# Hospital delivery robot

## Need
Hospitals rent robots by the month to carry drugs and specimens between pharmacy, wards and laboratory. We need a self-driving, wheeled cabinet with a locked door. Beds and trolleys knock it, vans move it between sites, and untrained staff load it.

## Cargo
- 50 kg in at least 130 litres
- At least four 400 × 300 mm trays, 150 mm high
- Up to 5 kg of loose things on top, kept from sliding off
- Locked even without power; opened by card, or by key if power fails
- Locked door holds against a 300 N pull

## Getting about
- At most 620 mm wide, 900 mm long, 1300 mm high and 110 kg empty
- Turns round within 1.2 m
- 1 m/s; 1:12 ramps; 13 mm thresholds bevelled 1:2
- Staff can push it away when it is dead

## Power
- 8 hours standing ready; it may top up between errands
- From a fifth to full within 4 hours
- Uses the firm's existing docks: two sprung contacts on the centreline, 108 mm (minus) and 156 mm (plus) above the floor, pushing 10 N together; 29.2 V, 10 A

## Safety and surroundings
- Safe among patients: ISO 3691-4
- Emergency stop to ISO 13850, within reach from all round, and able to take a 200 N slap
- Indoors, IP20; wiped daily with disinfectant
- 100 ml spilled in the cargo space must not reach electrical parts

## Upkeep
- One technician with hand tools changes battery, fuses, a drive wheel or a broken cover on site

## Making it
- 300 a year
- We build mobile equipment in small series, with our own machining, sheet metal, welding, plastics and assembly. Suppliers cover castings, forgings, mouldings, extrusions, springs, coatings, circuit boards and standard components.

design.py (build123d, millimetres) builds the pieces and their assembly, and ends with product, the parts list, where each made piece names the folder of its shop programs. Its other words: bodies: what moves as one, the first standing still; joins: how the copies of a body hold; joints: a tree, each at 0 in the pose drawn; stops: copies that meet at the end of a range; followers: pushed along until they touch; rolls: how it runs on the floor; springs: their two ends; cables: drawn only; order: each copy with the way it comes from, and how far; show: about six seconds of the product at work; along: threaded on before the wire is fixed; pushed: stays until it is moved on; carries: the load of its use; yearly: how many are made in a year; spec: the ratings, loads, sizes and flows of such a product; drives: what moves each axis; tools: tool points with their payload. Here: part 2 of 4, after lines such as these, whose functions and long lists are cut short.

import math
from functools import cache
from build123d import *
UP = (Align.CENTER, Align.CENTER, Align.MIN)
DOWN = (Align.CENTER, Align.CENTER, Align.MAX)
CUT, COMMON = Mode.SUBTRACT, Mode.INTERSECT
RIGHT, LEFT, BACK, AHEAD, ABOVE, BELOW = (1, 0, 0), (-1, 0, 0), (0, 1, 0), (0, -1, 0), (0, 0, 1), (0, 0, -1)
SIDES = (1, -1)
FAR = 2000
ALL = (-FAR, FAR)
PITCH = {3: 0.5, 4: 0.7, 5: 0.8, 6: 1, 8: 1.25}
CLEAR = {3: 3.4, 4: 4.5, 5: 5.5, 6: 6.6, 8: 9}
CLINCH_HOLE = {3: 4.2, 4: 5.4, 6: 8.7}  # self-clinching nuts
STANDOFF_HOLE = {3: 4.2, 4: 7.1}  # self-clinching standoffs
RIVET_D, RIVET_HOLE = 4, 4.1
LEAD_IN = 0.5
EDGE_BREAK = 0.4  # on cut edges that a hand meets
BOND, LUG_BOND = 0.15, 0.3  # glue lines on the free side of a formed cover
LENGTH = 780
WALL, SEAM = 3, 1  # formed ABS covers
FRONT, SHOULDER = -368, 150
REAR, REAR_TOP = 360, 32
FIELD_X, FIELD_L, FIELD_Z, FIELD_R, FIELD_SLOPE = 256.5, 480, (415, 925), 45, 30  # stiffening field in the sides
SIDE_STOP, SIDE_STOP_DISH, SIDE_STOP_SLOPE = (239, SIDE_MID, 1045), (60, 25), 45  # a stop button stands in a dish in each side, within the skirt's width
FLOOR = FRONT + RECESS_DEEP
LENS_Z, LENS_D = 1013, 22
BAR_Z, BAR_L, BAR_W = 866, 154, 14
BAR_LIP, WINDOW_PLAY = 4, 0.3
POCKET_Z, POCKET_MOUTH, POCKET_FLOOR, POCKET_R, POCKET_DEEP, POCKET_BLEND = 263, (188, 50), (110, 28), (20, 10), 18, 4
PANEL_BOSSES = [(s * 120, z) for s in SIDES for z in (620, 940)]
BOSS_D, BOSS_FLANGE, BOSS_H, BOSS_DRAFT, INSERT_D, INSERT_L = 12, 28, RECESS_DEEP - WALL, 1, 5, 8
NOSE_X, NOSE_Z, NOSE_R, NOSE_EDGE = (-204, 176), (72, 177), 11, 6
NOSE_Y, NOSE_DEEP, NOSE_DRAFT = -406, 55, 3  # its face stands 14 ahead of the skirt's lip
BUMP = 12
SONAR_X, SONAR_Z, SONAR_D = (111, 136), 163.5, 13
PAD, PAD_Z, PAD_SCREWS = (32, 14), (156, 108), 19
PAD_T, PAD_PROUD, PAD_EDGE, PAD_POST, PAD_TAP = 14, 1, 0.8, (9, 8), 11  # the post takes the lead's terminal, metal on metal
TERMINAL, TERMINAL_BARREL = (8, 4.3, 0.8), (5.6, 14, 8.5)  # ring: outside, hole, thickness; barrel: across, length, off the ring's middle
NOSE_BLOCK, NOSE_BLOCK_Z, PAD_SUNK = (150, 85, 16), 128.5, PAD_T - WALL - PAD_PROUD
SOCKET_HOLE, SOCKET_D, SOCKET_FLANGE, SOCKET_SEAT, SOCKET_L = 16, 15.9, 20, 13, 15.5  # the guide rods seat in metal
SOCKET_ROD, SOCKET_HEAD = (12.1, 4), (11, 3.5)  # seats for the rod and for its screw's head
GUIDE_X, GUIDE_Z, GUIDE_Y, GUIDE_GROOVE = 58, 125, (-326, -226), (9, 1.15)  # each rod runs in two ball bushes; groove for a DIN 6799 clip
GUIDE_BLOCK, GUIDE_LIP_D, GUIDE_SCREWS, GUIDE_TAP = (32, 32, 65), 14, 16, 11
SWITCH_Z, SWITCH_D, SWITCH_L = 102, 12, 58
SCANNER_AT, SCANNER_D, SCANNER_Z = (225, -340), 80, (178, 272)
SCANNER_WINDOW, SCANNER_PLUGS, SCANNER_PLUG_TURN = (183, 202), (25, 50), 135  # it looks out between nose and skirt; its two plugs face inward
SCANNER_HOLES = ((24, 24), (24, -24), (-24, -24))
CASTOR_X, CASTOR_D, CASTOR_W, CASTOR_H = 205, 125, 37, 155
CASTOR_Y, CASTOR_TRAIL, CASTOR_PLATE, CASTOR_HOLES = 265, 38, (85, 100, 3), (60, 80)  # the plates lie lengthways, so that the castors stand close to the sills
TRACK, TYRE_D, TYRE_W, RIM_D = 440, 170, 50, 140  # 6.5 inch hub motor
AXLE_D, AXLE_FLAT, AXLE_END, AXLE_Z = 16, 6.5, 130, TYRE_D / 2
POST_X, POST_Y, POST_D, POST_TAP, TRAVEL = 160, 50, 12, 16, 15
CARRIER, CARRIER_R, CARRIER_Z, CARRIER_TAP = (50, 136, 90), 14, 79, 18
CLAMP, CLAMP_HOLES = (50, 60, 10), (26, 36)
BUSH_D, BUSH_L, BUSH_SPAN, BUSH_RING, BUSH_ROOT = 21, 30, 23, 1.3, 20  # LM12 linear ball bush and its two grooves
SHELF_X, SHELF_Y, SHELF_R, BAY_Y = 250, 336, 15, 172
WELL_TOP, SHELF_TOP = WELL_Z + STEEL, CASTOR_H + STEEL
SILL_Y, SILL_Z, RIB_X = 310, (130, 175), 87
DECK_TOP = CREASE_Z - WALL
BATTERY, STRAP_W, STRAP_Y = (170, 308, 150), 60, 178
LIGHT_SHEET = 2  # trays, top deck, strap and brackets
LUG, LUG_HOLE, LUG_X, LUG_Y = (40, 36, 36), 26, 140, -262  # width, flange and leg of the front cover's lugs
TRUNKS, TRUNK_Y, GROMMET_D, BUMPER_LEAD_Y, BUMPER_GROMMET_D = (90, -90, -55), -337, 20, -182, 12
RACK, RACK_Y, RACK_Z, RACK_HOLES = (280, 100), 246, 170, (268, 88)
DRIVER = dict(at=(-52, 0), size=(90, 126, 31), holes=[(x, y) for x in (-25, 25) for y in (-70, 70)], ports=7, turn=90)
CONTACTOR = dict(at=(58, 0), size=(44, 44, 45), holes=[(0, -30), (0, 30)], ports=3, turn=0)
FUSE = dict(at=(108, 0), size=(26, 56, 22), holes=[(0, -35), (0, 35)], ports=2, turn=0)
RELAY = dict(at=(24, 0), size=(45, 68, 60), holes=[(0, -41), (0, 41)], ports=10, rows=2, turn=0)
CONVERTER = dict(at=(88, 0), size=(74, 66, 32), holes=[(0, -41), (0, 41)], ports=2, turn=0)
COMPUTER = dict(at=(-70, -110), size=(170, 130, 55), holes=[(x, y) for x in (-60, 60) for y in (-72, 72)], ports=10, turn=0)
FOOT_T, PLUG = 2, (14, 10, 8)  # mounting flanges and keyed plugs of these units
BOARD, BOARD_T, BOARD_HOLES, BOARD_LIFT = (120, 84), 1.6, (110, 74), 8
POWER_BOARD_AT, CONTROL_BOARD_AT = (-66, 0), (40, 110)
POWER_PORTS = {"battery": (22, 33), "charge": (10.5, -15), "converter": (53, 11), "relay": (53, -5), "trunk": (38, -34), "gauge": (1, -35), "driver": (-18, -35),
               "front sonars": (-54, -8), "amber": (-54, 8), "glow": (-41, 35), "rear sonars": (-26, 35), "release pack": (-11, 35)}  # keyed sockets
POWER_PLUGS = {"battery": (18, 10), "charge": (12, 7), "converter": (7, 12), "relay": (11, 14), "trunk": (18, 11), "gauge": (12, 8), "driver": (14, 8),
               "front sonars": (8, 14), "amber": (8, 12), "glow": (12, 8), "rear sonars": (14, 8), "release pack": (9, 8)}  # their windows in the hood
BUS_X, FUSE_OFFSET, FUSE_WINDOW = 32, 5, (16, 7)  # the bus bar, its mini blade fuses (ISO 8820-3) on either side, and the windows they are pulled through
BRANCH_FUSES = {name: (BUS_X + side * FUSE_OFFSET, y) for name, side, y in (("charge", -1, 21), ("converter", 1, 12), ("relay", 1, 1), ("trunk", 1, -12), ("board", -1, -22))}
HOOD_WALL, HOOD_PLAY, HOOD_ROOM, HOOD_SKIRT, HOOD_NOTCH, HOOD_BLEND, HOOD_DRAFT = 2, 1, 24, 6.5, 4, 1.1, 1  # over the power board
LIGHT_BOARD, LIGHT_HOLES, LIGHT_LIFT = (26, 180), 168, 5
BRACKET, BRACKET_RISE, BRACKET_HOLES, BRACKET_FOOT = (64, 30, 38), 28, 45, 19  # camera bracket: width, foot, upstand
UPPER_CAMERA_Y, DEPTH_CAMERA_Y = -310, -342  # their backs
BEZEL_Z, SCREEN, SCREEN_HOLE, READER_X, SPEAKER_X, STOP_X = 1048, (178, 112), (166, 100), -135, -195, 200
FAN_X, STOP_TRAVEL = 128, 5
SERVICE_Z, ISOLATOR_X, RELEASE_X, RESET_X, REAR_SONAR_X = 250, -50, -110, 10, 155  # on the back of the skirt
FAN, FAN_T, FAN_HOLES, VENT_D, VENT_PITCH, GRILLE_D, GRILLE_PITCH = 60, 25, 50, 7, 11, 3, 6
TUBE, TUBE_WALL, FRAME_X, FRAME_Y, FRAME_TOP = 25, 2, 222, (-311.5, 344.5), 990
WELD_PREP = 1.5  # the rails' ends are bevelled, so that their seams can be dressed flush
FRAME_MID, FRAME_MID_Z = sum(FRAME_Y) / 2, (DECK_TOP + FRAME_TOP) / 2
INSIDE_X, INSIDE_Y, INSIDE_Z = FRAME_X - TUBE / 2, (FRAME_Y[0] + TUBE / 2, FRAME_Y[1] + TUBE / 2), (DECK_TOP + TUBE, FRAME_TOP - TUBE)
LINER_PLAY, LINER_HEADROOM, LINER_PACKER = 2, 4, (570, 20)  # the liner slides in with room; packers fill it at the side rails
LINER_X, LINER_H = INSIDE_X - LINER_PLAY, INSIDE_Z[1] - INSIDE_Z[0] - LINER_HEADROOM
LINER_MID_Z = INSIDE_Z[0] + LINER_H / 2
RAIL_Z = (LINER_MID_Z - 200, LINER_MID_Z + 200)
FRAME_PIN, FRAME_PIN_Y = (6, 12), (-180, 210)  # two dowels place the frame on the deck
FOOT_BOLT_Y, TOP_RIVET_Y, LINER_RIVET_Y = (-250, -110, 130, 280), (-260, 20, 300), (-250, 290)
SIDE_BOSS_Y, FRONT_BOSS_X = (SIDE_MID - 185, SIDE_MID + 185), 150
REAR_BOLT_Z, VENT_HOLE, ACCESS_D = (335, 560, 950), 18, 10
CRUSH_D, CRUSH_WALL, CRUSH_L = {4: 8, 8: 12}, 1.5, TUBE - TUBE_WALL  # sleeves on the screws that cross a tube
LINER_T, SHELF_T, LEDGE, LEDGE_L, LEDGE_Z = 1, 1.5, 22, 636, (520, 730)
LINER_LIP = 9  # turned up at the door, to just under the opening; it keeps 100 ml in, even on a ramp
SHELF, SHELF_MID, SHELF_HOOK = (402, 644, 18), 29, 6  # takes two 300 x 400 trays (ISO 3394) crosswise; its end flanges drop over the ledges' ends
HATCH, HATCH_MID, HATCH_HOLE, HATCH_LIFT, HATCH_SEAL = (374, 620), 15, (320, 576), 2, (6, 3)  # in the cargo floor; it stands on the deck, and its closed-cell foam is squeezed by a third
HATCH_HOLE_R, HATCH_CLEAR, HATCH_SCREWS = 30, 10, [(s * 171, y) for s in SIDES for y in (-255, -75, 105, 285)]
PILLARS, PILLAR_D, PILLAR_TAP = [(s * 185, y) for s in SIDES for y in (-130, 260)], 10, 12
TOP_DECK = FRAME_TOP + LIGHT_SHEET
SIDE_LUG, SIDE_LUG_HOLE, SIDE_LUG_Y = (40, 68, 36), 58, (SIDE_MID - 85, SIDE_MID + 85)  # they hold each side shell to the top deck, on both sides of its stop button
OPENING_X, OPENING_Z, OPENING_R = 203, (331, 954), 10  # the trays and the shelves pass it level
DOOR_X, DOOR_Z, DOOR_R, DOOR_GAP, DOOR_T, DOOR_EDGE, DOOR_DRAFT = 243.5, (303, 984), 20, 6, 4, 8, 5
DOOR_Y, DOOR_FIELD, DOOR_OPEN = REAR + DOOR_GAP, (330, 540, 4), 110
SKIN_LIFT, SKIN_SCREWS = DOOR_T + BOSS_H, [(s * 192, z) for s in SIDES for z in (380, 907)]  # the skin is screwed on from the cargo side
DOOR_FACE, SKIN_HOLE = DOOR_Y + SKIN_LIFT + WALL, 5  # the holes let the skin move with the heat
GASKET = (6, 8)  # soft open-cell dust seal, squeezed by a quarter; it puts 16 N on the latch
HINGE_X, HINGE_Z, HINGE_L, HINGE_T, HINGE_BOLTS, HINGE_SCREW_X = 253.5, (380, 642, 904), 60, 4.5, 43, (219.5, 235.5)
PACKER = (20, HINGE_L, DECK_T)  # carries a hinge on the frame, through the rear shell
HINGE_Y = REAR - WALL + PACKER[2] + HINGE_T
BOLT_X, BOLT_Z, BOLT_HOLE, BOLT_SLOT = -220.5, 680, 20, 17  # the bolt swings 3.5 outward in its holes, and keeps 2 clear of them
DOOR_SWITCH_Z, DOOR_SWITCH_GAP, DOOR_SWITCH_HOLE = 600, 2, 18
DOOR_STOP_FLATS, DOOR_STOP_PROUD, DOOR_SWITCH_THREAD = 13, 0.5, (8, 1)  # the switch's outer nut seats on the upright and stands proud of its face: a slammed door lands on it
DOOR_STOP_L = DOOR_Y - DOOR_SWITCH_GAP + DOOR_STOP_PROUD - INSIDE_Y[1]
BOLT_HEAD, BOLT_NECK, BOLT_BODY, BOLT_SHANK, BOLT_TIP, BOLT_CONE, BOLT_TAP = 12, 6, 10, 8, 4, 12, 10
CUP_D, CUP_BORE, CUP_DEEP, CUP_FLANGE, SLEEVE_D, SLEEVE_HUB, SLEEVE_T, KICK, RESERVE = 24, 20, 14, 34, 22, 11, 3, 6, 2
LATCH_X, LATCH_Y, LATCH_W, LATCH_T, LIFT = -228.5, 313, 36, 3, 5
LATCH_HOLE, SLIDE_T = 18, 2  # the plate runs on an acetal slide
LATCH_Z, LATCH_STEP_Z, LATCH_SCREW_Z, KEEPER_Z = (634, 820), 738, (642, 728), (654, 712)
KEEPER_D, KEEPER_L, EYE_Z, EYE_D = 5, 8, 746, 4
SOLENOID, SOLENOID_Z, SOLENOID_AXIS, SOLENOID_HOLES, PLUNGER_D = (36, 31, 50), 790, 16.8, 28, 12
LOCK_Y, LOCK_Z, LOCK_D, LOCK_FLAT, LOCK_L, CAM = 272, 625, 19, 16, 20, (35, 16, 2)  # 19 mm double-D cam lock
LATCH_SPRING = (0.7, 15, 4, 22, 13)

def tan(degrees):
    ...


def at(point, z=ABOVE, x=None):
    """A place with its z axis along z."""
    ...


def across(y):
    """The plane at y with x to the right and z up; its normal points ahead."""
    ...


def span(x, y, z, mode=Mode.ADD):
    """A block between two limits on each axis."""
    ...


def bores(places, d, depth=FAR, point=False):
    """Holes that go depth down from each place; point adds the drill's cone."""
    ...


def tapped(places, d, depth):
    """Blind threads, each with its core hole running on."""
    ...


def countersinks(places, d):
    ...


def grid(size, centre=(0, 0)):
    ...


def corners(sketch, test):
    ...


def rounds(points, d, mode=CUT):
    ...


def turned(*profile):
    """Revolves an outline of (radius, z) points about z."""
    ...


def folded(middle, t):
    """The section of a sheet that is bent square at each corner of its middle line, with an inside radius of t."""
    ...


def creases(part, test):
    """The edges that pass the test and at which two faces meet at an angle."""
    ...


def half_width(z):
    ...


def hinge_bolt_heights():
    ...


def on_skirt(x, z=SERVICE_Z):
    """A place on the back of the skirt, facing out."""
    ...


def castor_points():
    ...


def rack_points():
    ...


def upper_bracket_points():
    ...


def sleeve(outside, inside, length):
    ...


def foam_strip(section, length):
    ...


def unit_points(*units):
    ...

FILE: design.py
def hood_form(t):
    """The room inside the power hood, grown by t. The board's top is on z = 0, and the corners step down to it for the screws."""
    reach = HOOD_NOTCH + HOOD_WALL - t
    with BuildPart() as notches:
        with BuildSketch(Plane.XY.offset(t)):
            with Locations(*grid([side + 4 * HOOD_NOTCH for side in BOARD_HOLES])):
                RectangleRounded(*[2 * (reach + 2 * HOOD_NOTCH)] * 2, reach)
        extrude(amount=2 * HOOD_ROOM, taper=-HOOD_DRAFT)
        fillet(notches.edges().group_by(Axis.Z)[0], HOOD_BLEND + HOOD_WALL - t)
    with BuildPart() as form:
        with BuildSketch(Plane.XY.offset(-HOOD_SKIRT)):
            RectangleRounded(*[side + 2 * (HOOD_PLAY + t) for side in BOARD], 3 + t)
        extrude(amount=HOOD_SKIRT + HOOD_ROOM + t, taper=HOOD_DRAFT)
        add(notches.part, mode=CUT)
        fillet(creases(form.part, lambda p: p.Z > 1 - HOOD_SKIRT), HOOD_BLEND + t)
    return form.part


def make_power_hood():
    """Shuts the power board in, down to its tray."""
    with BuildPart() as hood:
        add(hood_form(HOOD_WALL))
        add(hood_form(0), mode=CUT)
        bores([(x, y, HOOD_WALL) for x, y in grid(BOARD_HOLES)], CLEAR[3], HOOD_WALL)
        with BuildSketch(Plane.XY.offset(HOOD_ROOM)):
            for name, window in POWER_PLUGS.items():
                with Locations(POWER_PORTS[name]):
                    RectangleRounded(*window, 1)
            with Locations(*BRANCH_FUSES.values()):
                RectangleRounded(*FUSE_WINDOW, 1)
        extrude(amount=HOOD_WALL, mode=CUT)
    return hood.part


def angle_lug(width, flange, leg, hole):
    t = LIGHT_SHEET
    with BuildPart() as lug:
        with BuildSketch(Plane.YZ):
            add(folded([(flange, t / 2), (t / 2, t / 2), (t / 2, t - leg)], t))
        extrude(amount=width / 2, both=True)
        bores([(0, hole, t)], CLEAR[4])
    return lug.part


def make_cover_lug():
    return angle_lug(*LUG, LUG_HOLE)


def make_side_lug():
    return angle_lug(*SIDE_LUG, SIDE_LUG_HOLE)


def make_camera_bracket():
    t = LIGHT_SHEET
    with BuildPart() as bracket:
        with BuildSketch(Plane.YZ):
            add(folded([(BRACKET[1], t / 2), (t / 2, t / 2), (t / 2, BRACKET[2])], t))
        extrude(amount=BRACKET[0] / 2, both=True)
        bores([(s * BRACKET_HOLES / 2, BRACKET_FOOT, t) for s in SIDES], CLEAR[4])
        bores([at((s * BRACKET_HOLES / 2, t, BRACKET_RISE), BACK) for s in SIDES], CLEAR[3])
    return bracket.part


def socket_points():
    return [(s * GUIDE_X, GUIDE_Z - NOSE_BLOCK_Z) for s in SIDES]


def make_nose_block():
    """Insulates the charging pads and carries the nose. Its z axis points ahead."""
    pads = [(0, z - NOSE_BLOCK_Z) for z in PAD_Z]
    with BuildPart() as block:
        with BuildSketch():
            RectangleRounded(*NOSE_BLOCK[:2], 8)
            rounds(socket_points(), SOCKET_HOLE)
            rounds([(s * PAD_SCREWS / 2, y) for s in SIDES for _, y in pads], CLEAR[3])
            rounds(pads, PAD_POST[0] + 0.5)
        extrude(amount=NOSE_BLOCK[2])
        with BuildSketch(Plane.XY.offset(NOSE_BLOCK[2])):
            with Locations(*pads):
                SlotOverall(PAD[0] + WINDOW_PLAY, PAD[1] + WINDOW_PLAY)
        extrude(amount=-PAD_SUNK, mode=CUT)
        bores([(x, y, NOSE_BLOCK[2]) for x, y in socket_points()], SOCKET_FLANGE + 1, NOSE_BLOCK[2] - SOCKET_SEAT)
    return block.part


def make_guide_socket():
    r, rod, head, hole = SOCKET_D / 2, SOCKET_ROD[0] / 2, SOCKET_HEAD[0] / 2, CLEAR[6] / 2
    return turned((rod, 0), (r - LEAD_IN, 0), (r, LEAD_IN), (r, SOCKET_SEAT), (SOCKET_FLANGE / 2, SOCKET_SEAT), (SOCKET_FLANGE / 2, SOCKET_L), (head, SOCKET_L),
                  (head, SOCKET_L - SOCKET_HEAD[1]), (hole, SOCKET_L - SOCKET_HEAD[1]), (hole, SOCKET_ROD[1]), (rod, SOCKET_ROD[1]))


def make_charging_pad():
    with BuildPart() as pad:
        with BuildSketch():
            SlotOverall(*PAD)
        extrude(amount=PAD_T)
        chamfer(pad.faces().sort_by(Axis.Z)[-1].edges(), PAD_EDGE)
        Cylinder(PAD_POST[0] / 2, PAD_POST[1], align=DOWN)
        tapped([at((0, 0, -PAD_POST[1]), BELOW)], 4, PAD_TAP)
        countersinks([(s * PAD_SCREWS / 2, 0, PAD_T) for s in SIDES], 3)
    return pad.part


NOSE_BACK = NOSE_Y + WALL + NOSE_BLOCK[2]
GUIDE_BACK = [y + GUIDE_BLOCK[1] / 2 for y in GUIDE_Y]
ROD_START = NOSE_BACK - SOCKET_ROD[1]
ROD_CLIP = GUIDE_BACK[1] - ROD_START
ROD_L = ROD_CLIP + 5


def make_guide_rod():
    with BuildPart() as rod:
        Cylinder(POST_D / 2, ROD_L, align=UP)
        chamfer(rod.edges().filter_by(GeomType.CIRCLE), LEAD_IN)
        with BuildSketch(Plane.XY.offset(ROD_CLIP)):
            Circle(POST_D)
            Circle(GUIDE_GROOVE[0] / 2, mode=CUT)
        extrude(amount=GUIDE_GROOVE[1], mode=CUT)
        tapped([at((0, 0, 0), BELOW)], 6, POST_TAP)
    return rod.part


def make_guide_block():
    """Hangs under the chassis; its origin is on top, at the back."""
    with BuildPart() as block:
        span((-GUIDE_BLOCK[0] / 2, GUIDE_BLOCK[0] / 2), (-GUIDE_BLOCK[1], 0), (-GUIDE_BLOCK[2], 0))
        fillet(block.edges().filter_by(Axis.Y).group_by(Axis.Z)[0], 8)
        mouth = at((0, -GUIDE_BLOCK[1], GUIDE_Z - CASTOR_H), AHEAD)
        bores([mouth], BUSH_D, BUSH_L)  # H7
        bores([mouth], GUIDE_LIP_D)
        chamfer([e for e in block.edges().filter_by(GeomType.CIRCLE).group_by(Axis.Y)[0] if abs(e.radius - BUSH_D / 2) < 0.01], LEAD_IN)
        bores([at((0, 0, SWITCH_Z - CASTOR_H), BACK)], SWITCH_D)  # M12 x 1 for the switch; in a rear block, the way for its lead
        tapped([(s * GUIDE_SCREWS / 2, -GUIDE_BLOCK[1] / 2, 0) for s in SIDES], 4, GUIDE_TAP)
    return block.part


# ---------------------------------------------------------------- frame and cargo space

RAIL_L, CROSS_L, UPRIGHT_L = FRAME_Y[1] - FRAME_Y[0] - TUBE, 2 * INSIDE_X, FRAME_TOP - DECK_TOP
THROUGH = TUBE + 1
ONE_WALL = TUBE_WALL + 1


def sleeved(along, side, d):
    """The holes for a screw of size d that crosses a tube in a sleeve, which goes in from that side."""
    return [(along, side, CLEAR[d], THROUGH), (along, side, CRUSH_D[d] + 0.2, ONE_WALL)]


# Length of each tube, which lies along z about its middle, and its holes: (along it, from which side, diameter, depth)
REAR_BOLTS = [h for z in REAR_BOLT_Z for h in sleeved(z - FRAME_MID_Z, AHEAD, 4)]
TUBES = {
    "front upright": (UPRIGHT_L, []),
    "hinge upright": (UPRIGHT_L, REAR_BOLTS + [(z - FRAME_MID_Z, *h) for z in hinge_bolt_heights() for h in ((BACK, CLEAR[5], ONE_WALL), (AHEAD, ACCESS_D, ONE_WALL))]),
    "latch upright": (UPRIGHT_L, REAR_BOLTS + [(z - FRAME_MID_Z, *h) for z in LATCH_SCREW_Z for h in ((AHEAD, CLEAR[4], ONE_WALL), (BACK, ACCESS_D, ONE_WALL))]
                      + [(BOLT_Z - FRAME_MID_Z, BACK, BOLT_HOLE, THROUGH), (DOOR_SWITCH_Z - FRAME_MID_Z, BACK, CLEAR[8], THROUGH)]),
    "foot rail": (RAIL_L, [h for y in FOOT_BOLT_Y for h in sleeved(y - FRAME_MID, AHEAD, 8)] + [(y - FRAME_MID, BACK, FRAME_PIN[0] + 0.2, ONE_WALL) for y in FRAME_PIN_Y]),
    "side rail": (RAIL_L, [h for y in SIDE_BOSS_Y for h in sleeved(y - FRAME_MID, LEFT, 4)] + [(y - FRAME_MID, LEFT, RIVET_HOLE, ONE_WALL) for y in LINER_RIVET_Y]),
    "top rail": (RAIL_L, [(y - FRAME_MID, AHEAD, RIVET_HOLE, ONE_WALL) for y in TOP_RIVET_Y]),
    "cross rail": (CROSS_L, [(0, BACK, VENT_HOLE, ONE_WALL)]),  # vents the weld, and takes the head of a deck screw
    "front rail": (CROSS_L, [h for s in SIDES for h in sleeved(s * FRONT_BOSS_X, BACK, 4)]),
}


def tube_holes(name):
    return [(at(Vector(side) * (TUBE / 2) + (0, 0, along), side), d, depth) for along, side, d, depth in TUBES[name][1]]


def tube(name):
    with BuildPart() as bar:
        with BuildSketch():
            Rectangle(TUBE, TUBE)
            Rectangle(TUBE - 2 * TUBE_WALL, TUBE - 2 * TUBE_WALL, mode=CUT)
        extrude(amount=TUBES[name][0] / 2, both=True)
        if name.endswith("rail"):
            chamfer([edge for end in bar.faces().filter_by(Axis.Z) for edge in end.outer_wire().edges()], WELD_PREP)
        for place, d, depth in tube_holes(name):
            bores([place], d, depth)
    return bar.part


def make_front_upright():
    return tube("front upright")


def make_hinge_upright():
    return tube("hinge upright")


def make_latch_upright():
    return tube("latch upright")


def make_foot_rail():
    return tube("foot rail")


def make_side_rail():
    return tube("side rail")


def make_top_rail():
    return tube("top rail")


def make_cross_rail():
    return tube("cross rail")


def make_front_rail():
    return tube("front rail")


def make_frame_sleeve():
    return sleeve(CRUSH_D[4], CRUSH_D[4] - 2 * CRUSH_WALL, CRUSH_L)


def make_foot_sleeve():
    return sleeve(CRUSH_D[8], CRUSH_D[8] - 2 * CRUSH_WALL, CRUSH_L)


def make_liner_roof():
    """The roof and one side, drawn upside down."""
    high, t = LINER_H / 2, LINER_T
    with BuildPart() as liner:
        with BuildSketch(across(INSIDE_Y[1])):
            add(folded([(t / 2 - LINER_X, high), (t / 2 - LINER_X, t / 2 - high), (LINER_X - t, t / 2 - high)], t))
        extrude(amount=INSIDE_Y[1] - INSIDE_Y[0] - t)
        for ys, d in ((SIDE_BOSS_Y, CLEAR[4]), (LINER_RIVET_Y, RIVET_HOLE)):
            bores([at((0, y, z - LINER_MID_Z), RIGHT) for y in ys for z in RAIL_Z], d)
    return liner.part


def make_liner_floor():
    """The floor and the other side."""
    floor = LINER_T - LINER_H / 2
    with BuildPart() as liner:
        add(make_liner_roof())
        with BuildSketch(Plane.XY.offset(floor)):
            with Locations((0, HATCH_MID)):
                RectangleRounded(*HATCH_HOLE, HATCH_HOLE_R)
            rounds(HATCH_SCREWS, HATCH_CLEAR, Mode.ADD)
        extrude(amount=-LINER_T, mode=CUT)
        start, bend, end, middle = 2 * LINER_T - LINER_X, INSIDE_Y[1] - 4 * LINER_T, INSIDE_Y[1] - LINER_T / 2, floor - LINER_T / 2
        span((start, FAR), (bend, FAR), ALL, CUT)
        with BuildSketch(Plane.YZ.offset(start)):  # lip at the door; its corners are welded shut
            add(folded([(bend, middle), (end, middle), (end, floor + LINER_LIP)], LINER_T))
        extrude(amount=2 * LINER_X - 3 * LINER_T)
    return liner.part


def make_hatch():
    with BuildPart() as hatch:
        with BuildSketch():
            with Locations((0, HATCH_MID)):
                RectangleRounded(*HATCH, 5)
            rounds(HATCH_SCREWS, CLEAR[4])
        extrude(amount=SHELF_T)
    return hatch.part


HATCH_Z, HATCH_RIM = INSIDE_Z[0] + LINER_T + HATCH_LIFT, [side / 2 - 2 - HATCH_SEAL[0] / 2 for side in HATCH]  # the seals' middles lie on this rim
HATCH_SIDE_L, HATCH_END_L = 2 * HATCH_RIM[1] + HATCH_SEAL[0], 2 * HATCH_RIM[0] - HATCH_SEAL[0]


def make_hatch_side_seal():
    return foam_strip(HATCH_SEAL, HATCH_SIDE_L)


def make_hatch_end_seal():
    return foam_strip(HATCH_SEAL, HATCH_END_L)


def make_liner_wall():
    with BuildPart() as wall:
        with BuildSketch():
            RectangleRounded(2 * LINER_X, LINER_H, LINER_T)
            rounds([(s * FRONT_BOSS_X, z - LINER_MID_Z) for s in SIDES for z in RAIL_Z], CLEAR[4])
        extrude(amount=LINER_T)
    return wall.part


def make_liner_packer():
    with BuildPart() as packer:
        with BuildSketch():
            with Locations((sum(LINER_RIVET_Y) / 2, 0)):
                RectangleRounded(*LINER_PACKER, 3)
            rounds([(y, 0) for y in SIDE_BOSS_Y + LINER_RIVET_Y], CLEAR[4])
        extrude(amount=LINER_PLAY)
    return packer.part


def make_shelf_ledge():
    t = SHELF_T
    with BuildPart() as ledge:
        with BuildSketch(Plane.XZ):
            add(folded([(LEDGE, -t / 2), (t / 2, -t / 2), (t / 2, -LEDGE)], t))
        extrude(amount=LEDGE_L / 2, both=True)
    return ledge.part


def make_shelf():
    t, relief = SHELF_T, 4 * SHELF_T
    with BuildPart() as shelf:
        for plane, width, length, low in ((Plane.XZ, *SHELF[:2], 0), (Plane.YZ, *SHELF[1::-1], -SHELF_HOOK)):
            with BuildSketch(plane):
                edge, top = (width - t) / 2, SHELF[2] - t / 2
                add(folded([(-edge, low), (-edge, top), (edge, top), (edge, low)], t))
            extrude(amount=length / 2 - relief, both=True)
    return shelf.part


def top_rivet_points():
    return [(s * FRAME_X, y) for s in SIDES for y in TOP_RIVET_Y]


def side_lug_places():
    """Each lug stands against the inside of a side shell, with its y axis pointing in."""
    side = half_width(TOP_DECK - LIGHT_SHEET) - WALL - BOND
    return [Location((s * side, y, TOP_DECK), (0, 0, s * 90)) for s in SIDES for y in SIDE_LUG_Y]


def side_lug_screw_points():
    return [tuple((p * Pos(0, SIDE_LUG_HOLE)).position)[:2] for p in side_lug_places()]


def make_top_deck():
    with BuildPart() as deck:
        with BuildSketch():
            with Locations((0, FRAME_MID)):
                RectangleRounded(2 * FRAME_X + TUBE, FRAME_Y[1] - FRAME_Y[0] + TUBE, 5)
            rounds(top_rivet_points(), RIVET_HOLE)
            rounds(PILLARS, CLEAR[4])
            rounds(unit_points(COMPUTER) + upper_bracket_points() + side_lug_screw_points(), CLINCH_HOLE[4])
            rounds(grid(BOARD_HOLES, CONTROL_BOARD_AT), STANDOFF_HOLE[3])
        extrude(amount=LIGHT_SHEET)
    return deck.part


# ---------------------------------------------------------------- door and latch


def make_door_stop():
    with BuildPart() as stop:
        with BuildSketch():
            RegularPolygon(DOOR_STOP_FLATS / 2, 6, major_radius=False)
        extrude(amount=DOOR_STOP_L)
        Hole(DOOR_SWITCH_THREAD[0] / 2)  # M8 x 1
    return stop.part


def hinge_screw_points():
    return [(x, z) for z in HINGE_Z for x in HINGE_SCREW_X]


def make_hinge_packer():
    with BuildPart() as packer:
        with BuildSketch():
            RectangleRounded(*PACKER[:2], 3)
            rounds([(0, s * HINGE_BOLTS / 2) for s in SIDES], CLEAR[5])
        extrude(amount=PACKER[2])
    return packer.part


def door_plate_outline():
    with BuildSketch(mode=Mode.PRIVATE) as outline:
        with Locations((0, sum(DOOR_Z) / 2)):
            RectangleRounded(2 * DOOR_X, DOOR_Z[1] - DOOR_Z[0], DOOR_R)
        rounds(hinge_screw_points(), CLEAR[5])
        rounds(SKIN_SCREWS, SKIN_HOLE)
        rounds([(BOLT_X, BOLT_Z)], CUP_D + 0.2)
    return outline.sketch


def make_door_plate():
    with BuildPart() as plate:
        extrude(door_plate_outline(), amount=DOOR_T)
        chamfer([edge for face in plate.faces().filter_by(Plane.XY) for edge in face.outer_wire().edges()], EDGE_BREAK)
    return plate.part


GASKET_SIDE_L, GASKET_END_L = OPENING_Z[1] - OPENING_Z[0] + 2 * GASKET[0], 2 * OPENING_X


def make_side_gasket():
    return foam_strip(GASKET, GASKET_SIDE_L)


def make_end_gasket():
    return foam_strip(GASKET, GASKET_END_L)


LATCH_FRONT = LATCH_Y - LATCH_T
UPRIGHT_FRONT = FRAME_Y[1] - TUBE / 2
LATCH_DEEP = UPRIGHT_FRONT - LATCH_Y - SLIDE_T
LATCH_BASE = UPRIGHT_FRONT - (LATCH_Y - LATCH_T / 2 + SOLENOID_AXIS)
KEEPER_SUNK = KEEPER_L - LATCH_T - SLIDE_T - 0.3


def make_latch_body():
    """Its origin is level with the bolt, on the upright's face; z points ahead."""
    frame = -FRAME_X - LATCH_X
    with BuildPart() as body:
        with BuildSketch():
            with Locations((0, sum(LATCH_Z) / 2 - BOLT_Z)):
                RectangleRounded(LATCH_W, LATCH_Z[1] - LATCH_Z[0], 3)
            rounds([(frame, 0)], LATCH_HOLE)
            rounds([(frame, z - BOLT_Z) for z in LATCH_SCREW_Z] + [(0, z - BOLT_Z) for z in KEEPER_Z], 4)
        extrude(amount=LATCH_DEEP)
        span(ALL, (LATCH_STEP_Z - BOLT_Z, FAR), (LATCH_BASE, FAR), CUT)
        bores([(0, z - BOLT_Z, LATCH_DEEP) for z in KEEPER_Z], KEEPER_D, KEEPER_SUNK)
        countersinks([at((0, SOLENOID_Z + s * SOLENOID_HOLES / 2 - BOLT_Z, 0), BELOW) for s in SIDES], 4)
    return body.part


def make_latch_slide():
    """Lies on the latch body, on the keepers' shoulders."""
    with BuildPart() as slide:
        with BuildSketch():
            with Locations((0, (LATCH_Z[0] + LATCH_STEP_Z) / 2 - BOLT_Z)):
                RectangleRounded(LATCH_W, LATCH_STEP_Z - LATCH_Z[0], 3)
            rounds([(-FRAME_X - LATCH_X, 0)], LATCH_HOLE)
            rounds([(0, z - BOLT_Z) for z in KEEPER_Z], KEEPER_D + 0.2)
        extrude(amount=SLIDE_T)
    return slide.part


FOOT_Z = LOCK_Z + CAM[1] / 2 - LIFT  # the key's cam lifts the latch by this foot


def make_latch_plate():
    """Drawn locked, about the bolt's height; z points ahead."""
    t, half, foot = LATCH_T, LATCH_W / 2 - 3, 12
    low, top, notch = LATCH_Z[0] + 4 - BOLT_Z, LATCH_STEP_Z - 4 - BOLT_Z, BOLT_NECK / 2 + 0.3
    with BuildPart() as plate:
        with BuildSketch() as face:
            with Locations((0, (low + top) / 2)):
                Rectangle(2 * half, top - low)
            with Locations((0, (top + EYE_Z + 4.5 - BOLT_Z) / 2)):  # tongue for the solenoid
                Rectangle(PLUNGER_D - 1, EYE_Z + 4.5 - BOLT_Z - top)
            fillet(corners(face, lambda x, y: y > low + 1), 2)
            with Locations((BOLT_X - LATCH_X - LATCH_HOLE / 2 - 1, notch)):
                RectangleRounded(LATCH_W, notch + LATCH_HOLE / 2 + LIFT, 2, align=(Align.MIN, Align.MAX), mode=CUT)
            with Locations(*[(0, z - BOLT_Z - LIFT / 2) for z in KEEPER_Z]):
                SlotOverall(LIFT + KEEPER_D, KEEPER_D + 0.3, rotation=90, mode=CUT)
            rounds([(0, EYE_Z - BOLT_Z)], CLEAR[4])  # loose on the pin, so that the plunger runs free
        extrude(amount=t)
        with BuildSketch(Plane.YZ.offset(-half)):
            add(folded([(low, t / 2), (FOOT_Z + t / 2 - BOLT_Z, t / 2), (FOOT_Z + t / 2 - BOLT_Z, LATCH_Y - LOCK_Y - CAM[1] / 2 - 4)], t))
        extrude(amount=foot)
    return plate.part


CUP_FLOOR = DOOR_Y + CUP_DEEP
BOLT_STEPS = (CUP_FLOOR - REAR + KICK, CUP_FLOOR - LATCH_Y - 3, CUP_FLOOR - LATCH_FRONT + 0.3)  # shank, body and neck end here


def make_door_bolt():
    shank, body, neck = BOLT_STEPS
    with BuildPart() as bolt:
        add(turned((0, 0), (BOLT_SHANK / 2 - LEAD_IN, 0), (BOLT_SHANK / 2, LEAD_IN), (BOLT_SHANK / 2, shank), (BOLT_BODY / 2, shank), (BOLT_BODY / 2, body), (BOLT_NECK / 2, body),
                   (BOLT_NECK / 2, neck), (BOLT_HEAD / 2, neck), (BOLT_HEAD / 2, neck + 2), (BOLT_TIP / 2, neck + 2 + BOLT_CONE), (0, neck + 2 + BOLT_CONE)))
        tapped([at((0, 0, 0), BELOW)], 4, BOLT_TAP)
    return bolt.part


def make_bolt_cup():
    """Its mouth is on z = 0, in the door's inner face."""
    end, r = CUP_DEEP + WALL, CUP_D / 2
    return turned((CUP_BORE / 2, 0), (r - LEAD_IN, 0), (r, LEAD_IN), (r, DOOR_T), (CUP_FLANGE / 2, DOOR_T), (CUP_FLANGE / 2, DOOR_T + WALL), (r, DOOR_T + WALL), (r, end),
                  (CLEAR[4] / 2, end), (CLEAR[4] / 2, CUP_DEEP), (CUP_BORE / 2, CUP_DEEP))


SLEEVE_L, SLEEVE_BORE = CUP_FLOOR - REAR - RESERVE, BOLT_SHANK + 0.2


def make_ejector_sleeve():
    return turned((SLEEVE_BORE / 2, 0), (SLEEVE_D / 2, 0), (SLEEVE_D / 2, SLEEVE_T), (SLEEVE_HUB / 2, SLEEVE_T), (SLEEVE_HUB / 2, SLEEVE_L - LEAD_IN), (SLEEVE_HUB / 2 - LEAD_IN, SLEEVE_L),
                  (SLEEVE_BORE / 2, SLEEVE_L))


# ---------------------------------------------------------------- circuit boards


def board(size, holes):
    with BuildPart() as laminate:
        with BuildSketch():
            RectangleRounded(*size, 3)
            rounds(holes, 3.2)
        extrude(amount=BOARD_T)
    return laminate.part


def make_power_board():
    return board(BOARD, grid(BOARD_HOLES))


def make_control_board():
    return board(BOARD, grid(BOARD_HOLES))


def make_light_board():
    return board(LIGHT_BOARD, [(0, s * LIGHT_HOLES / 2) for s in SIDES])


# ---------------------------------------------------------------- standard parts

CAP_HEAD = {3: 5.5, 4: 7, 5: 8.5, 6: 10, 8: 13}
BUTTON_HEAD = {3: 5.7, 4: 7.6, 5: 9.5, 6: 10.5, 8: 14}
NUT = {3: (5.5, 2.4, 4), 4: (7, 3.2, 5), 8: (13, 6.8, 9.2)}  # across flats, hexagon's height, whole height
CLINCH = {4: (7.9, 2), 6: (11, 4)}


def hexagon(flats, z, height, mode=Mode.ADD):
    with BuildSketch(Plane.XY.offset(z), mode=Mode.PRIVATE) as section:
        RegularPolygon(flats / 2, 6, major_radius=False)
    extrude(Plane.XY.offset(z) * section.sketch_local, amount=height, mode=mode)


@cache
def screw(standard, d, length):
    tip = [(0, -length), (0.39 * d, -length), (d / 2, 0.12 * d - length)]
    if standard == "ISO4762":
        r, top, key = CAP_HEAD[d] / 2, d, 0.78 * d
        head = [(d / 2, 0), (r, 0), (r, 0.9 * d), (r - 0.1 * d, d)]
    elif standard == "ISO7380":
        r, top, key = BUTTON_HEAD[d] / 2, 0.55 * d, 0.6 * d
        head = [(d / 2, 0), (r, 0), (r, 0.08 * d), (0.9 * r, 0.22 * d), (0.7 * r, 0.4 * d), (0.42 * r, top)]
    else:
        top, key = 0, 0.6 * d
        head = [(d / 2, -0.62 * d), (1.12 * d, 0)]
    with BuildPart() as part:
        add(turned(*tip, *head, (0, top)))
        hexagon(key, top, -0.45 * d, CUT)
    return part.part


@cache
def lock_nut(d):
    flats, high, whole = NUT[d]
    with BuildPart() as nut:
        hexagon(flats, 0, high)
        add(turned((0, high), (0.47 * flats, high), (0.4 * flats, whole), (0, whole)))
        Hole(d / 2)
    return nut.part


def thin_nut(flats, d, height):
    with BuildPart() as nut:
        hexagon(flats, 0, height)
        Hole(d / 2)
    return nut.part


@cache
def clinch_nut(d):
    body, high = CLINCH[d]
    return turned((d / 2, -0.9), (CLINCH_HOLE[d] / 2, -0.9), (CLINCH_HOLE[d] / 2, 0), (body / 2, 0), (body / 2, high), (d / 2, high))

def shoulder_screw(d, length, thread, reach, head):
    """The shoulder's end is on z = 0."""
    neck, run_out, top = thread / 2 - 0.7 * PITCH[thread], 2.5 * PITCH[thread], length + head[1]
    with BuildPart() as part:
        add(turned((0, -reach), (neck, -reach), (thread / 2, 0.7 * PITCH[thread] - reach), (thread / 2, -run_out), (neck, -run_out), (neck, 0), (d / 2, 0), (d / 2, length), (head[0] / 2, length),
                   (head[0] / 2, top - 0.5), (head[0] / 2 - 0.5, top), (0, top)))
        hexagon(d / 2, top, -0.55 * head[1], CUT)
    return part.part


def blind_rivet(grip):
    r = RIVET_D / 2
    return turned((1.2, 1.7), (2.7, 1.4), (4.2, 0.6), (4.2, 0), (r, 0), (r, -grip), (2.9, -grip - 1.2), (2.2, -grip - 4), (1.2, -grip - 4))


def make_insert():
    return turned((2, 0), (INSERT_D / 2, 0), (INSERT_D / 2, -INSERT_L), (2, -INSERT_L))


def make_latch_pin():
    r = EYE_D / 2
    with BuildPart() as pin:
        add(turned((r - 0.8, 0), (r - 0.3, 0), (r, 0.75), (r, PLUNGER_D - 0.75), (r - 0.3, PLUNGER_D), (r - 0.8, PLUNGER_D)))
        span((0, r), (-0.15, 0.15), ALL, CUT)
    return pin.part


def make_bush():
    with BuildPart() as bush:
        Cylinder(BUSH_D / 2, BUSH_L, align=UP)
        chamfer(bush.edges().filter_by(GeomType.CIRCLE), BUSH_D * 0.02)
        with Locations((0, 0, BUSH_L / 2 - BUSH_SPAN / 2), (0, 0, BUSH_L / 2 + BUSH_SPAN / 2 - BUSH_RING)):
            Cylinder(BUSH_D, BUSH_RING, align=UP, mode=CUT)
            Cylinder(BUSH_ROOT / 2, BUSH_RING, align=UP)
        with Locations((0, 0, 0), (0, 0, BUSH_L - BUSH_D * 0.03)):  # the end seals lie a little inside the sleeve
            Cylinder(BUSH_D * 0.3 + POST_D * 0.2, BUSH_D * 0.03, align=UP, mode=CUT)
        Cylinder(POST_D / 2 + 0.02, BUSH_L, align=UP, mode=CUT)
    return bush.part


def make_guide_clip():
    """Opens toward +x."""
    with BuildPart() as clip:
        with BuildSketch():
            Circle(9.25)
            Circle(GUIDE_GROOVE[0] / 2, mode=CUT)
            Rectangle(20, 7.6, align=(Align.MIN, Align.CENTER), mode=CUT)
        extrude(amount=1.1)
    return clip.part


def make_frame_pin():
    r, long = FRAME_PIN[0] / 2, FRAME_PIN[1]
    return turned((0, 0), (r - 0.6, 0), (r, 0.6), (r, long - 0.6), (r - 0.6, long), (0, long))


def make_ring_terminal():
    (outside, hole, t), (barrel, long, off) = TERMINAL, TERMINAL_BARREL
    with BuildPart() as terminal:
        with BuildSketch():
            Circle(outside / 2)
            Rectangle(off, barrel - 1, align=(Align.MIN, Align.CENTER))
            Circle(hole / 2, mode=CUT)
        extrude(amount=t)
        with Locations((off, 0)):
            Cylinder(barrel / 2, long, align=UP)
    return terminal.part


def grommet(hole, bore, t):
    """Pushed in by its cone."""
    r = hole / 2
    return turned((bore / 2, -3), (r - 0.8, -3), (r + 0.8, -0.4), (r + 0.8, 0), (r, 0), (r, t), (r + 2.5, t), (r + 2.5, t + 2), (bore / 2, t + 2))


def make_cable_clip():
    with BuildPart() as clip:
        with BuildSketch(Plane.XZ):
            with Locations((0, 9.3)):
                RectangleRounded(17, 18.6, 4)
                RectangleRounded(14.6, 16.2, 3, mode=CUT)
        extrude(amount=4, both=True)
        Box(26, 20, 1.5, align=UP)
    return clip.part


# ---------------------------------------------------------------- units as sold

CASTOR_AXLE_Z, CASTOR_CROWN, CASTOR_RACE, CASTOR_HUB, CASTOR_SHEET, CASTOR_BOLT = CASTOR_D / 2 - CASTOR_H, -14, 64, 44, 3, 10


def make_castor_plate():
    t = CASTOR_PLATE[2]
    with BuildPart() as plate:
        with BuildSketch():
            RectangleRounded(*CASTOR_PLATE[:2], 7.5)
            rounds(grid(CASTOR_HOLES), CLEAR[8])
        extrude(amount=-t)
        add(turned((0, -t), (23, -t), (29.5, -t - 5), (6, -t - 5), (6, -17.2), (9, -17.2), (6, -20.2), (0, -20.2)))  # upper race and king pin
    return plate.part


def make_castor_fork():
    with BuildPart() as fork:
        with BuildSketch(Plane.YZ):
            with Locations((0, CASTOR_CROWN - CASTOR_H)):
                RectangleRounded(CASTOR_HUB + 2 * CASTOR_SHEET, 2 * CASTOR_H, 7.5)
                RectangleRounded(CASTOR_HUB, 2 * (CASTOR_H - CASTOR_SHEET), 4.5, mode=CUT)
        extrude(amount=CASTOR_D, both=True)
        with BuildSketch(Plane.XZ):
            Polygon((-CASTOR_RACE / 2, CASTOR_CROWN), (-CASTOR_TRAIL - 13, CASTOR_AXLE_Z), (-CASTOR_TRAIL + 10, CASTOR_AXLE_Z - 8), (CASTOR_RACE / 2, CASTOR_CROWN - 11), (CASTOR_RACE / 2, CASTOR_CROWN), align=None)
            rounds([(-CASTOR_TRAIL, CASTOR_AXLE_Z)], 27, Mode.ADD)
        extrude(amount=CASTOR_D, both=True, mode=COMMON)
        with Locations((0, 0, CASTOR_CROWN)):  # lower race
            Cone(CASTOR_RACE / 2, 29.5, 5.5, align=UP)
            Cylinder(6.1, 20, mode=CUT)
        with Locations(at((-CASTOR_TRAIL, 0, CASTOR_AXLE_Z), BACK)):
            Cylinder(CASTOR_BOLT / 2, CASTOR_HUB + 22)
        for s in SIDES:  # bolt head and nut
            with BuildSketch(Plane((-CASTOR_TRAIL, s * (CASTOR_HUB / 2 + CASTOR_SHEET), CASTOR_AXLE_Z), RIGHT, (0, s, 0))):
                RegularPolygon(8, 6, major_radius=False)
            extrude(amount=6.5)
    return fork.part


def make_castor_wheel():
    w, r, hub = CASTOR_W / 2, CASTOR_D / 2, CASTOR_HUB / 2 - 0.2
    half = [(CASTOR_BOLT / 2 + 0.1, hub), (11, hub), (11, 7.5), (41, 7.5), (41, w - 1), (47.5, w - 1), (47.5, w), (r, w)]
    with BuildPart() as wheel:
        with Locations(at((-CASTOR_TRAIL, 0, CASTOR_AXLE_Z), BACK)):
            add(turned(*half, *[(a, -b) for a, b in half[::-1]]))
        fillet([e for e in wheel.edges().filter_by(GeomType.CIRCLE) if e.radius > r - 1], 7)
    return wheel.part


# The hub motor lies along z, which points out of the robot; x points down
HUB_IN, AXLE_SHOULDER = -TYRE_W / 2 - 1, POST_X + CARRIER[0] / 2 - TRACK / 2


def make_motor_axle():
    end, r = AXLE_END - TRACK / 2, AXLE_D / 2
    with BuildPart() as axle:
        add(turned((0, end), (r - LEAD_IN, end), (r, end + LEAD_IN), (r, AXLE_SHOULDER), (11, AXLE_SHOULDER), (11, HUB_IN + 8), (60, HUB_IN + 8), (60, 14), (r, 14), (r, 22), (0, 22)))
        span((AXLE_FLAT, FAR), ALL, (end, AXLE_SHOULDER), CUT)
        bores([at((0, 0, end), BELOW)], 9, 70)  # the lead leaves here
    return axle.part


def make_motor_hub():
    r, w, bore = RIM_D / 2, TYRE_W / 2, AXLE_D / 2 + 0.05
    with BuildPart() as hub:
        add(turned((11.05, HUB_IN - 2), (22, HUB_IN - 2), (26, HUB_IN + 2), (r, HUB_IN + 2), (r, w - 1), (48, w - 1), (40, w + 2), (0, w + 2),
                   (0, 22.2), (bore, 22.2), (bore, 14.2), (60.5, 14.2), (60.5, HUB_IN + 7.8), (11.05, HUB_IN + 7.8)))
        with Locations((0, 0, w - 1)), PolarLocations(60, 6):  # cover screws
            Cylinder(3.5, 2, align=UP)
    return hub.part


def make_tyre():
    with BuildPart() as tyre:
        with BuildSketch(Plane.XZ) as section:
            with Locations((RIM_D / 2, 0)):
                Rectangle((TYRE_D - RIM_D) / 2, TYRE_W, align=(Align.MIN, Align.CENTER))
            fillet(corners(section, lambda r, z: r > RIM_D / 2 + 1), 9)
            with Locations(*[(TYRE_D / 2, s * 8) for s in SIDES]):
                Rectangle(5, 3, mode=CUT)
        revolve(axis=Axis.Z)
    return tyre.part


BATTERY_POSTS, BATTERY_POST_H = [(58, -95), (-58, -95), (-58, 95)], 12  # plus, minus and the gauge's bus


def make_battery():
    with BuildPart() as battery:
        Box(BATTERY[0] - 0.5, *BATTERY[1:], align=UP)
        fillet(battery.edges(), 6)
        with Locations(*[(x, y, BATTERY[2]) for x, y in BATTERY_POSTS]):
            Cylinder(9, BATTERY_POST_H, align=UP)
    return battery.part


def port_points(unit):
    rows = unit.get("rows", 1)
    count = unit["ports"] // rows
    return [(unit["size"][0] * ((row + 0.5) / rows - 0.5), unit["size"][1] * ((k + 0.5) / count - 0.5)) for row in range(rows) for k in range(count)]


def flanged_unit(unit, fins=False):
    """A boxed unit on its mounting flange, with a row of keyed plugs on top."""
    wide, long, high = unit["size"]
    with BuildPart() as box:
        with BuildSketch():
            RectangleRounded(wide, 2 * unit["holes"][-1][1] + 12, 3)
            rounds(unit["holes"], CLEAR[4])
        extrude(amount=FOOT_T)
        with BuildSketch():
            RectangleRounded(wide, long, 3)
        extrude(amount=high)
        if fins:
            with Locations(*[(s * x, 0, high) for s in SIDES for x in range(16, int(wide / 2) - 4, 8)]):
                Box(4, long, 12, mode=CUT)
        with Locations(*[(x, y, high) for x, y in port_points(unit)]):
            Box(*PLUG, align=UP)
    return box.part


def scanner_plugs():
    """The tips of its M12 plugs: supply, safety outputs and field inputs; then Ethernet."""
    return [Rot(0, 0, SCANNER_PLUG_TURN) * at((SCANNER_D / 2 + 14, 0, -z), RIGHT) for z in SCANNER_PLUGS]


def make_scanner():
    """Hangs head down; its base is on z = 0."""
    r, (low, sill, head) = SCANNER_D / 2, (z - SCANNER_Z[1] for z in (SCANNER_Z[0], *SCANNER_WINDOW))
    with BuildPart() as scanner:
        add(turned((0, 0), (r, 0), (r, head), (r - 1, head), (r - 3, sill), (r - 1.5, sill - 1), (r - 1.5, low + 1), (r - 3, low), (0, low)))
        bores([(x, y, 0) for x, y in SCANNER_HOLES], 4, 14)
        with Locations(*scanner_plugs()):
            Cylinder(7, 16, align=DOWN)
    return scanner.part


def make_depth_camera():
    """Its back is on z = 0."""
    with BuildPart() as camera:
        with BuildSketch():
            SlotOverall(100, 25)
        extrude(amount=DEPTH_CAMERA_Y + LENGTH / 2 - POCKET_DEEP - WALL - 2)
        bores([at((s * BRACKET_HOLES / 2, 0, 0), BELOW) for s in SIDES], 3, 8)
    return camera.part


CAMERA_DROP = TOP_DECK + BRACKET_RISE - LENS_Z


def make_upper_camera():
    with BuildPart() as camera:
        with BuildSketch():
            RectangleRounded(56, 36, 4)
        extrude(amount=22)
        with Locations((0, -CAMERA_DROP, 0)):
            Cylinder(9, UPPER_CAMERA_Y - FRONT - 2 * WALL, align=UP)
        bores([at((s * BRACKET_HOLES / 2, 0, 0), BELOW) for s in SIDES], 3, 8)
    return camera.part


def make_sonar():
    """Its sleeve has a barb that snaps in behind the cover."""
    r, barb = SONAR_D / 2, -WALL - 0.3
    return turned((0, 0.8), (r + 0.6, 0.8), (r + 0.6, 0), (r, 0), (r, barb), (r + 0.6, barb), (r - 0.3, barb - 3), (r - 0.3, -18), (0, -18))


def strip(length, width, thick):
    with BuildPart() as tape:
        Box(length, width, thick, align=UP)
    return tape.part


def puck(d, high):
    return turned((0, 0), (d / 2, 0), (d / 2, high - d / 20), (0.45 * d, high), (0, high))


def make_screen():
    with BuildPart() as screen:
        with BuildSketch():
            RectangleRounded(*SCREEN, 6)
        extrude(amount=2)
        with BuildSketch():
            RectangleRounded(SCREEN_HOLE[0] - 1, SCREEN_HOLE[1] - 1, 4)
        extrude(amount=-22)
    return screen.part


def operator(head, high, deep, handle=False, keyway=False):
    """A unit for a 22 mm panel hole, whose head seats on z = 0."""
    with BuildPart() as unit:
        add(turned((0, high), (head / 2 - 1.5, high), (head / 2, high - 1.5), (head / 2, 0), (11, 0), (11, -14), (9.5, -14), (9.5, -deep), (0, -deep)))
        if handle:
            with BuildSketch(Plane.XY.offset(high)):
                SlotOverall(head - 4, 6, rotation=90)
            extrude(amount=4)
        if keyway:
            span((-1.15, 1.15), (-3.9, 3.9), (high - 14, high), CUT)
    return unit.part


NUT_PANEL = 2  # the nuts of stop buttons and lock are drawn for a panel this thick, and run down their thread to the shell


def make_stop_body():
    return turned((0, -13), (11, -13), (11, 0), (14.75, 0), (14.75, 10), (13.5, 11), (9.2, 11), (9.2, 10.2 - STOP_TRAVEL), (0, 10.2 - STOP_TRAVEL))


def make_stop_head():
    with BuildPart() as head:
        add(turned((0, 10.2), (9.1, 10.2), (9.1, 20), (20, 20), (20, 39), (0, 39)))
        fillet(head.edges().group_by(Axis.Z)[-1], 9.5)
    return head.part


def make_stop_nut():
    with BuildPart() as nut:
        with BuildSketch(Plane.XY.offset(-NUT_PANEL)):
            Circle(14.5)
            with PolarLocations(14.5, 12):
                Circle(1.45, mode=CUT)
            Circle(11, mode=CUT)
        extrude(amount=-6)
    return nut.part


def make_stop_contacts():
    with BuildPart() as contacts:
        span((-14.75, 14.75), (-14.75, 14.75), (-19, -13))
        span((-10, 10), (-19, 19), (-47, -19))
    return contacts.part


def make_fan():
    with BuildPart() as fan:
        with BuildSketch():
            RectangleRounded(FAN, FAN, 4)
            rounds(grid((FAN_HOLES, FAN_HOLES)), 4)
            Circle(FAN / 2 - 2, mode=CUT)
            Circle(13)
            with PolarLocations(FAN / 3, 7):
                Rectangle(FAN / 3, 2, rotation=20)
        extrude(amount=-FAN_T)
    return fan.part


def make_bumper_switch():
    """Its shoulder seats on z = 0 and its plunger points to -z."""
    end = -SWITCH_L
    return turned((0, 22), (8.5, 22), (8.5, 0), (SWITCH_D / 2, 0), (SWITCH_D / 2, end), (3.05, end), (3.05, end + 15 + BUMP), (0, end + 15 + BUMP))


def make_switch_plunger():
    tip = NOSE_BACK - GUIDE_BACK[0]
    return turned((0, tip), (2, tip), (3, tip + 1), (3, 12 - SWITCH_L), (0, 12 - SWITCH_L))


LEAF_FACE = DOOR_Y - HINGE_Y  # the door lies so far off the pin


def hinge_leaf(middle, low, high):
    """A leaf with its knuckle, about the pin; middle: how far it lies off the pin."""
    span((FRAME_X - HINGE_X - 10, 0), (middle - HINGE_T / 2, middle + HINGE_T / 2), (low, high))
    with Locations((0, 0, low)):
        Cylinder(HINGE_T, high - low, align=UP)


def make_frame_leaf():
    inner = HINGE_L / 2 - 17
    with BuildPart() as leaf:
        hinge_leaf(-HINGE_T / 2, inner, HINGE_L / 2)
        hinge_leaf(-HINGE_T / 2, -HINGE_L / 2, -inner)
        Cylinder(2.5, HINGE_L)
        with BuildSketch():  # stop
            with Locations(Location((0, 0), 90 - DOOR_OPEN)):
                Polygon((LEAF_FACE, 0), (7, 0), (7, 9), (LEAF_FACE, 9), align=None)
            Circle(9, mode=COMMON)
            Circle(HINGE_T - 1, mode=CUT)
        extrude(amount=HINGE_L / 2, both=True)
        with BuildSketch():
            Circle(HINGE_T + 0.2)
            Circle(2.5, mode=CUT)
        extrude(amount=inner, both=True, mode=CUT)
        bores([at((FRAME_X - HINGE_X, 0, s * HINGE_BOLTS / 2), BACK) for s in SIDES], 5)
    return leaf.part


def make_door_leaf():
    half = HINGE_L / 2 - 17.1
    with BuildPart() as leaf:
        hinge_leaf(LEAF_FACE - HINGE_T / 2, -half, half)
        Hole(2.52)
        bores([at((x - HINGE_X, HINGE_T, 0), BACK) for x in HINGE_SCREW_X], 5)
    return leaf.part


# The solenoid's plunger lies along z and points down; its base faces +y
CLIP_Z = -SOLENOID[2] / 2 - LATCH_SPRING[4]


def make_solenoid_frame():
    wide, high, long = SOLENOID
    with BuildPart() as frame:
        span((-wide / 2, wide / 2), (SOLENOID_AXIS - high, SOLENOID_AXIS), (-long / 2, long / 2))
        span(ALL, (-FAR, SOLENOID_AXIS - 2), (2 - long / 2, long / 2 - 2), CUT)
        Cylinder(13.5, long - 4)  # coil
        bores([at((0, 0, -long / 2), BELOW)], PLUNGER_D + 0.2, 35)
        bores([at((0, SOLENOID_AXIS, s * SOLENOID_HOLES / 2), BACK) for s in SIDES], 4, 2.5)
    return frame.part


def make_solenoid_plunger():
    r, top, eye = PLUNGER_D / 2, 35 - SOLENOID[2] / 2 - LIFT, EYE_Z - SOLENOID_Z
    with BuildPart() as plunger:
        add(turned((0, eye - 4.5), (r, eye - 4.5), (r, CLIP_Z - 0.8), (r + 2, CLIP_Z - 0.8), (r + 2, CLIP_Z), (r, CLIP_Z), (r, top), (0, top)))
        span(ALL, (-LATCH_T / 2 - 0.3, LATCH_T / 2 + 0.3), (eye - 5, eye + 5), CUT)
        bores([at((0, r, eye), BACK)], EYE_D)
    return plunger.part


def make_lock_barrel():
    with BuildPart() as barrel:
        Cylinder(LOCK_D / 2, LOCK_L, align=DOWN)
        Box(LOCK_D, LOCK_FLAT, 2 * LOCK_L, mode=COMMON)
        fillet(barrel.edges().filter_by(Axis.Z).filter_by(lambda e: abs(e.center().Y) > 1), 2)
        add(turned((0, 0), (11.5, 0), (11.5, 1.5), (10.5, 2.5), (0, 2.5)))
        Hole(6.55)
    return barrel.part


def make_lock_nut():
    with BuildPart() as nut:
        hexagon(22, -NUT_PANEL, -3)
        Hole(LOCK_D / 2)
    return nut.part


def make_lock_plug():
    root = -LOCK_L - 0.2
    with BuildPart() as plug:
        add(turned((0, root), (6.5, root), (6.5, 2.5), (0, 2.5)))
        span((-1.15, 1.15), (-3.9, 3.9), (-14, 3), CUT)  # keyway
        with BuildSketch(Plane.XY.offset(root)) as cam:
            Circle(CAM[1] / 2)
            Rectangle(*CAM[:2], align=(Align.MIN, Align.CENTER))
            fillet(corners(cam, lambda x, y: x > CAM[0] - 1), 3)
        extrude(amount=-CAM[2])
        hexagon(8, root - CAM[2], -3.5)
    return plug.part


# ---------------------------------------------------------------- where the copies stand

HERE, HALF_TURN = Location(), Rot(0, 0, 180)


def level(points, z, way=ABOVE):
    return [at((x, y, z), way) for x, y in points]


def upright(points, y, way):
    return [at((x, y, z), way) for x, z in points]


def along(places, distance):
    return [p * Pos(0, 0, distance) for p in places]


FRONT_RACK, REAR_RACK, ON_TOP_DECK = Pos(0, -RACK_Y, RACK_Z + LIGHT_SHEET), Pos(0, RACK_Y, RACK_Z + LIGHT_SHEET), Pos(0, 0, TOP_DECK)
UNITS = {"Motor driver": (FRONT_RACK, DRIVER), "Contactor": (FRONT_RACK, CONTACTOR), "Main fuse": (FRONT_RACK, FUSE), "Safety relay": (REAR_RACK, RELAY),
         "Converter": (REAR_RACK, CONVERTER), "Computer": (ON_TOP_DECK, COMPUTER)}
UNIT_FEET = [base * Pos(p) for base, unit in UNITS.values() for p in unit_points(unit)]
BOARDS = [base * Pos(*p, BOARD_LIFT - LIGHT_SHEET) for base, p in ((REAR_RACK, POWER_BOARD_AT), (ON_TOP_DECK, CONTROL_BOARD_AT))]
BOARD_FEET = [b * Pos(p) for b in BOARDS for p in grid(BOARD_HOLES)]
CASTORS = level(castor_points(), CASTOR_H)
MOTORS = [at((s * TRACK / 2, 0, AXLE_Z), (s, 0, 0), BELOW) for s in SIDES]
CLAMP_Z = AXLE_Z - AXLE_FLAT - CLAMP[2]
AMBER_AT = Location((sum(NOSE_X) / 2, NOSE_Y + NOSE_EDGE, NOSE_Z[1] + NOSE_EDGE * tan(NOSE_DRAFT) + BOND), (NOSE_DRAFT, 0, 0))
GUIDES, SWITCHES = ([(s * GUIDE_X, z) for s in SIDES] for z in (GUIDE_Z, SWITCH_Z))
LIGHT_SCREWS = [(0, BAR_Z + s * LIGHT_HOLES / 2) for s in SIDES]
FRONT_BOSSES = [(s * FRONT_BOSS_X, z) for s in SIDES for z in RAIL_Z]
SIDE_BOSSES = [at((s * (FIELD_X - WALL), y, z), (-s, 0, 0)) for s in SIDES for y in SIDE_BOSS_Y for z in RAIL_Z]
BOSSES = upright(PANEL_BOSSES, FRONT + WALL, BACK) + upright(FRONT_BOSSES, FLOOR + WALL, BACK) + SIDE_BOSSES + upright(SKIN_SCREWS, DOOR_FACE - WALL, AHEAD)
REAR_SHELL_BOLTS = [(s * FRAME_X, z) for s in SIDES for z in REAR_BOLT_Z]
STOPS = [at((STOP_X, REAR, BEZEL_Z), BACK), *[at((s * SIDE_STOP[0], *SIDE_STOP[1:]), (s, 0, 0)) for s in SIDES]]
OPERATORS = [on_skirt(ISOLATOR_X), on_skirt(RELEASE_X), on_skirt(RESET_X), at((READER_X, REAR, BEZEL_Z), BACK)]
SCANNERS = [turn * Pos(*SCANNER_AT, SCANNER_Z[1]) for turn in (HERE, HALF_TURN)]
PAD_BOLTS = [(s * PAD_SCREWS / 2, z) for z in PAD_Z for s in SIDES]
PAD_POSTS = [at((0, NOSE_Y - PAD_PROUD + PAD_T + PAD_POST[1], z), BACK, ABOVE) for z in PAD_Z]
HINGES = [Pos(HINGE_X, HINGE_Y, z) for z in HINGE_Z]
LOCK = at((-FIELD_X, LOCK_Y, LOCK_Z), LEFT, BELOW)
SOLENOID_AT = Pos(LATCH_X, LATCH_Y - LATCH_T / 2, SOLENOID_Z)
FOOT_RAIL_Z, TOP_RAIL_Z = DECK_TOP + TUBE / 2, FRAME_TOP - TUBE / 2

PLACES = {
    "Chassis tray": [HERE],
    "Sill": [at((s * SHELF_X, 0, sum(SILL_Z) / 2), (s, 0, 0)) for s in SIDES],
    "Rib": [at((s * RIB_X, 0, WELL_TOP), (s, 0, 0), (0, s, 0)) for s in SIDES],
    "Tray standoff": level(rack_points(), CASTOR_H),
    "Strap nut": level([(0, s * STRAP_Y) for s in SIDES], CASTOR_H, BELOW),
    "Chassis grommet": [Pos(-GUIDE_X, BUMPER_LEAD_Y, CASTOR_H)],
    "Castor plate": CASTORS,
    "Castor fork": [c * Rot(0, 0, 90) for c in CASTORS],
    "Castor wheel": [c * Rot(0, 0, 90) for c in CASTORS],
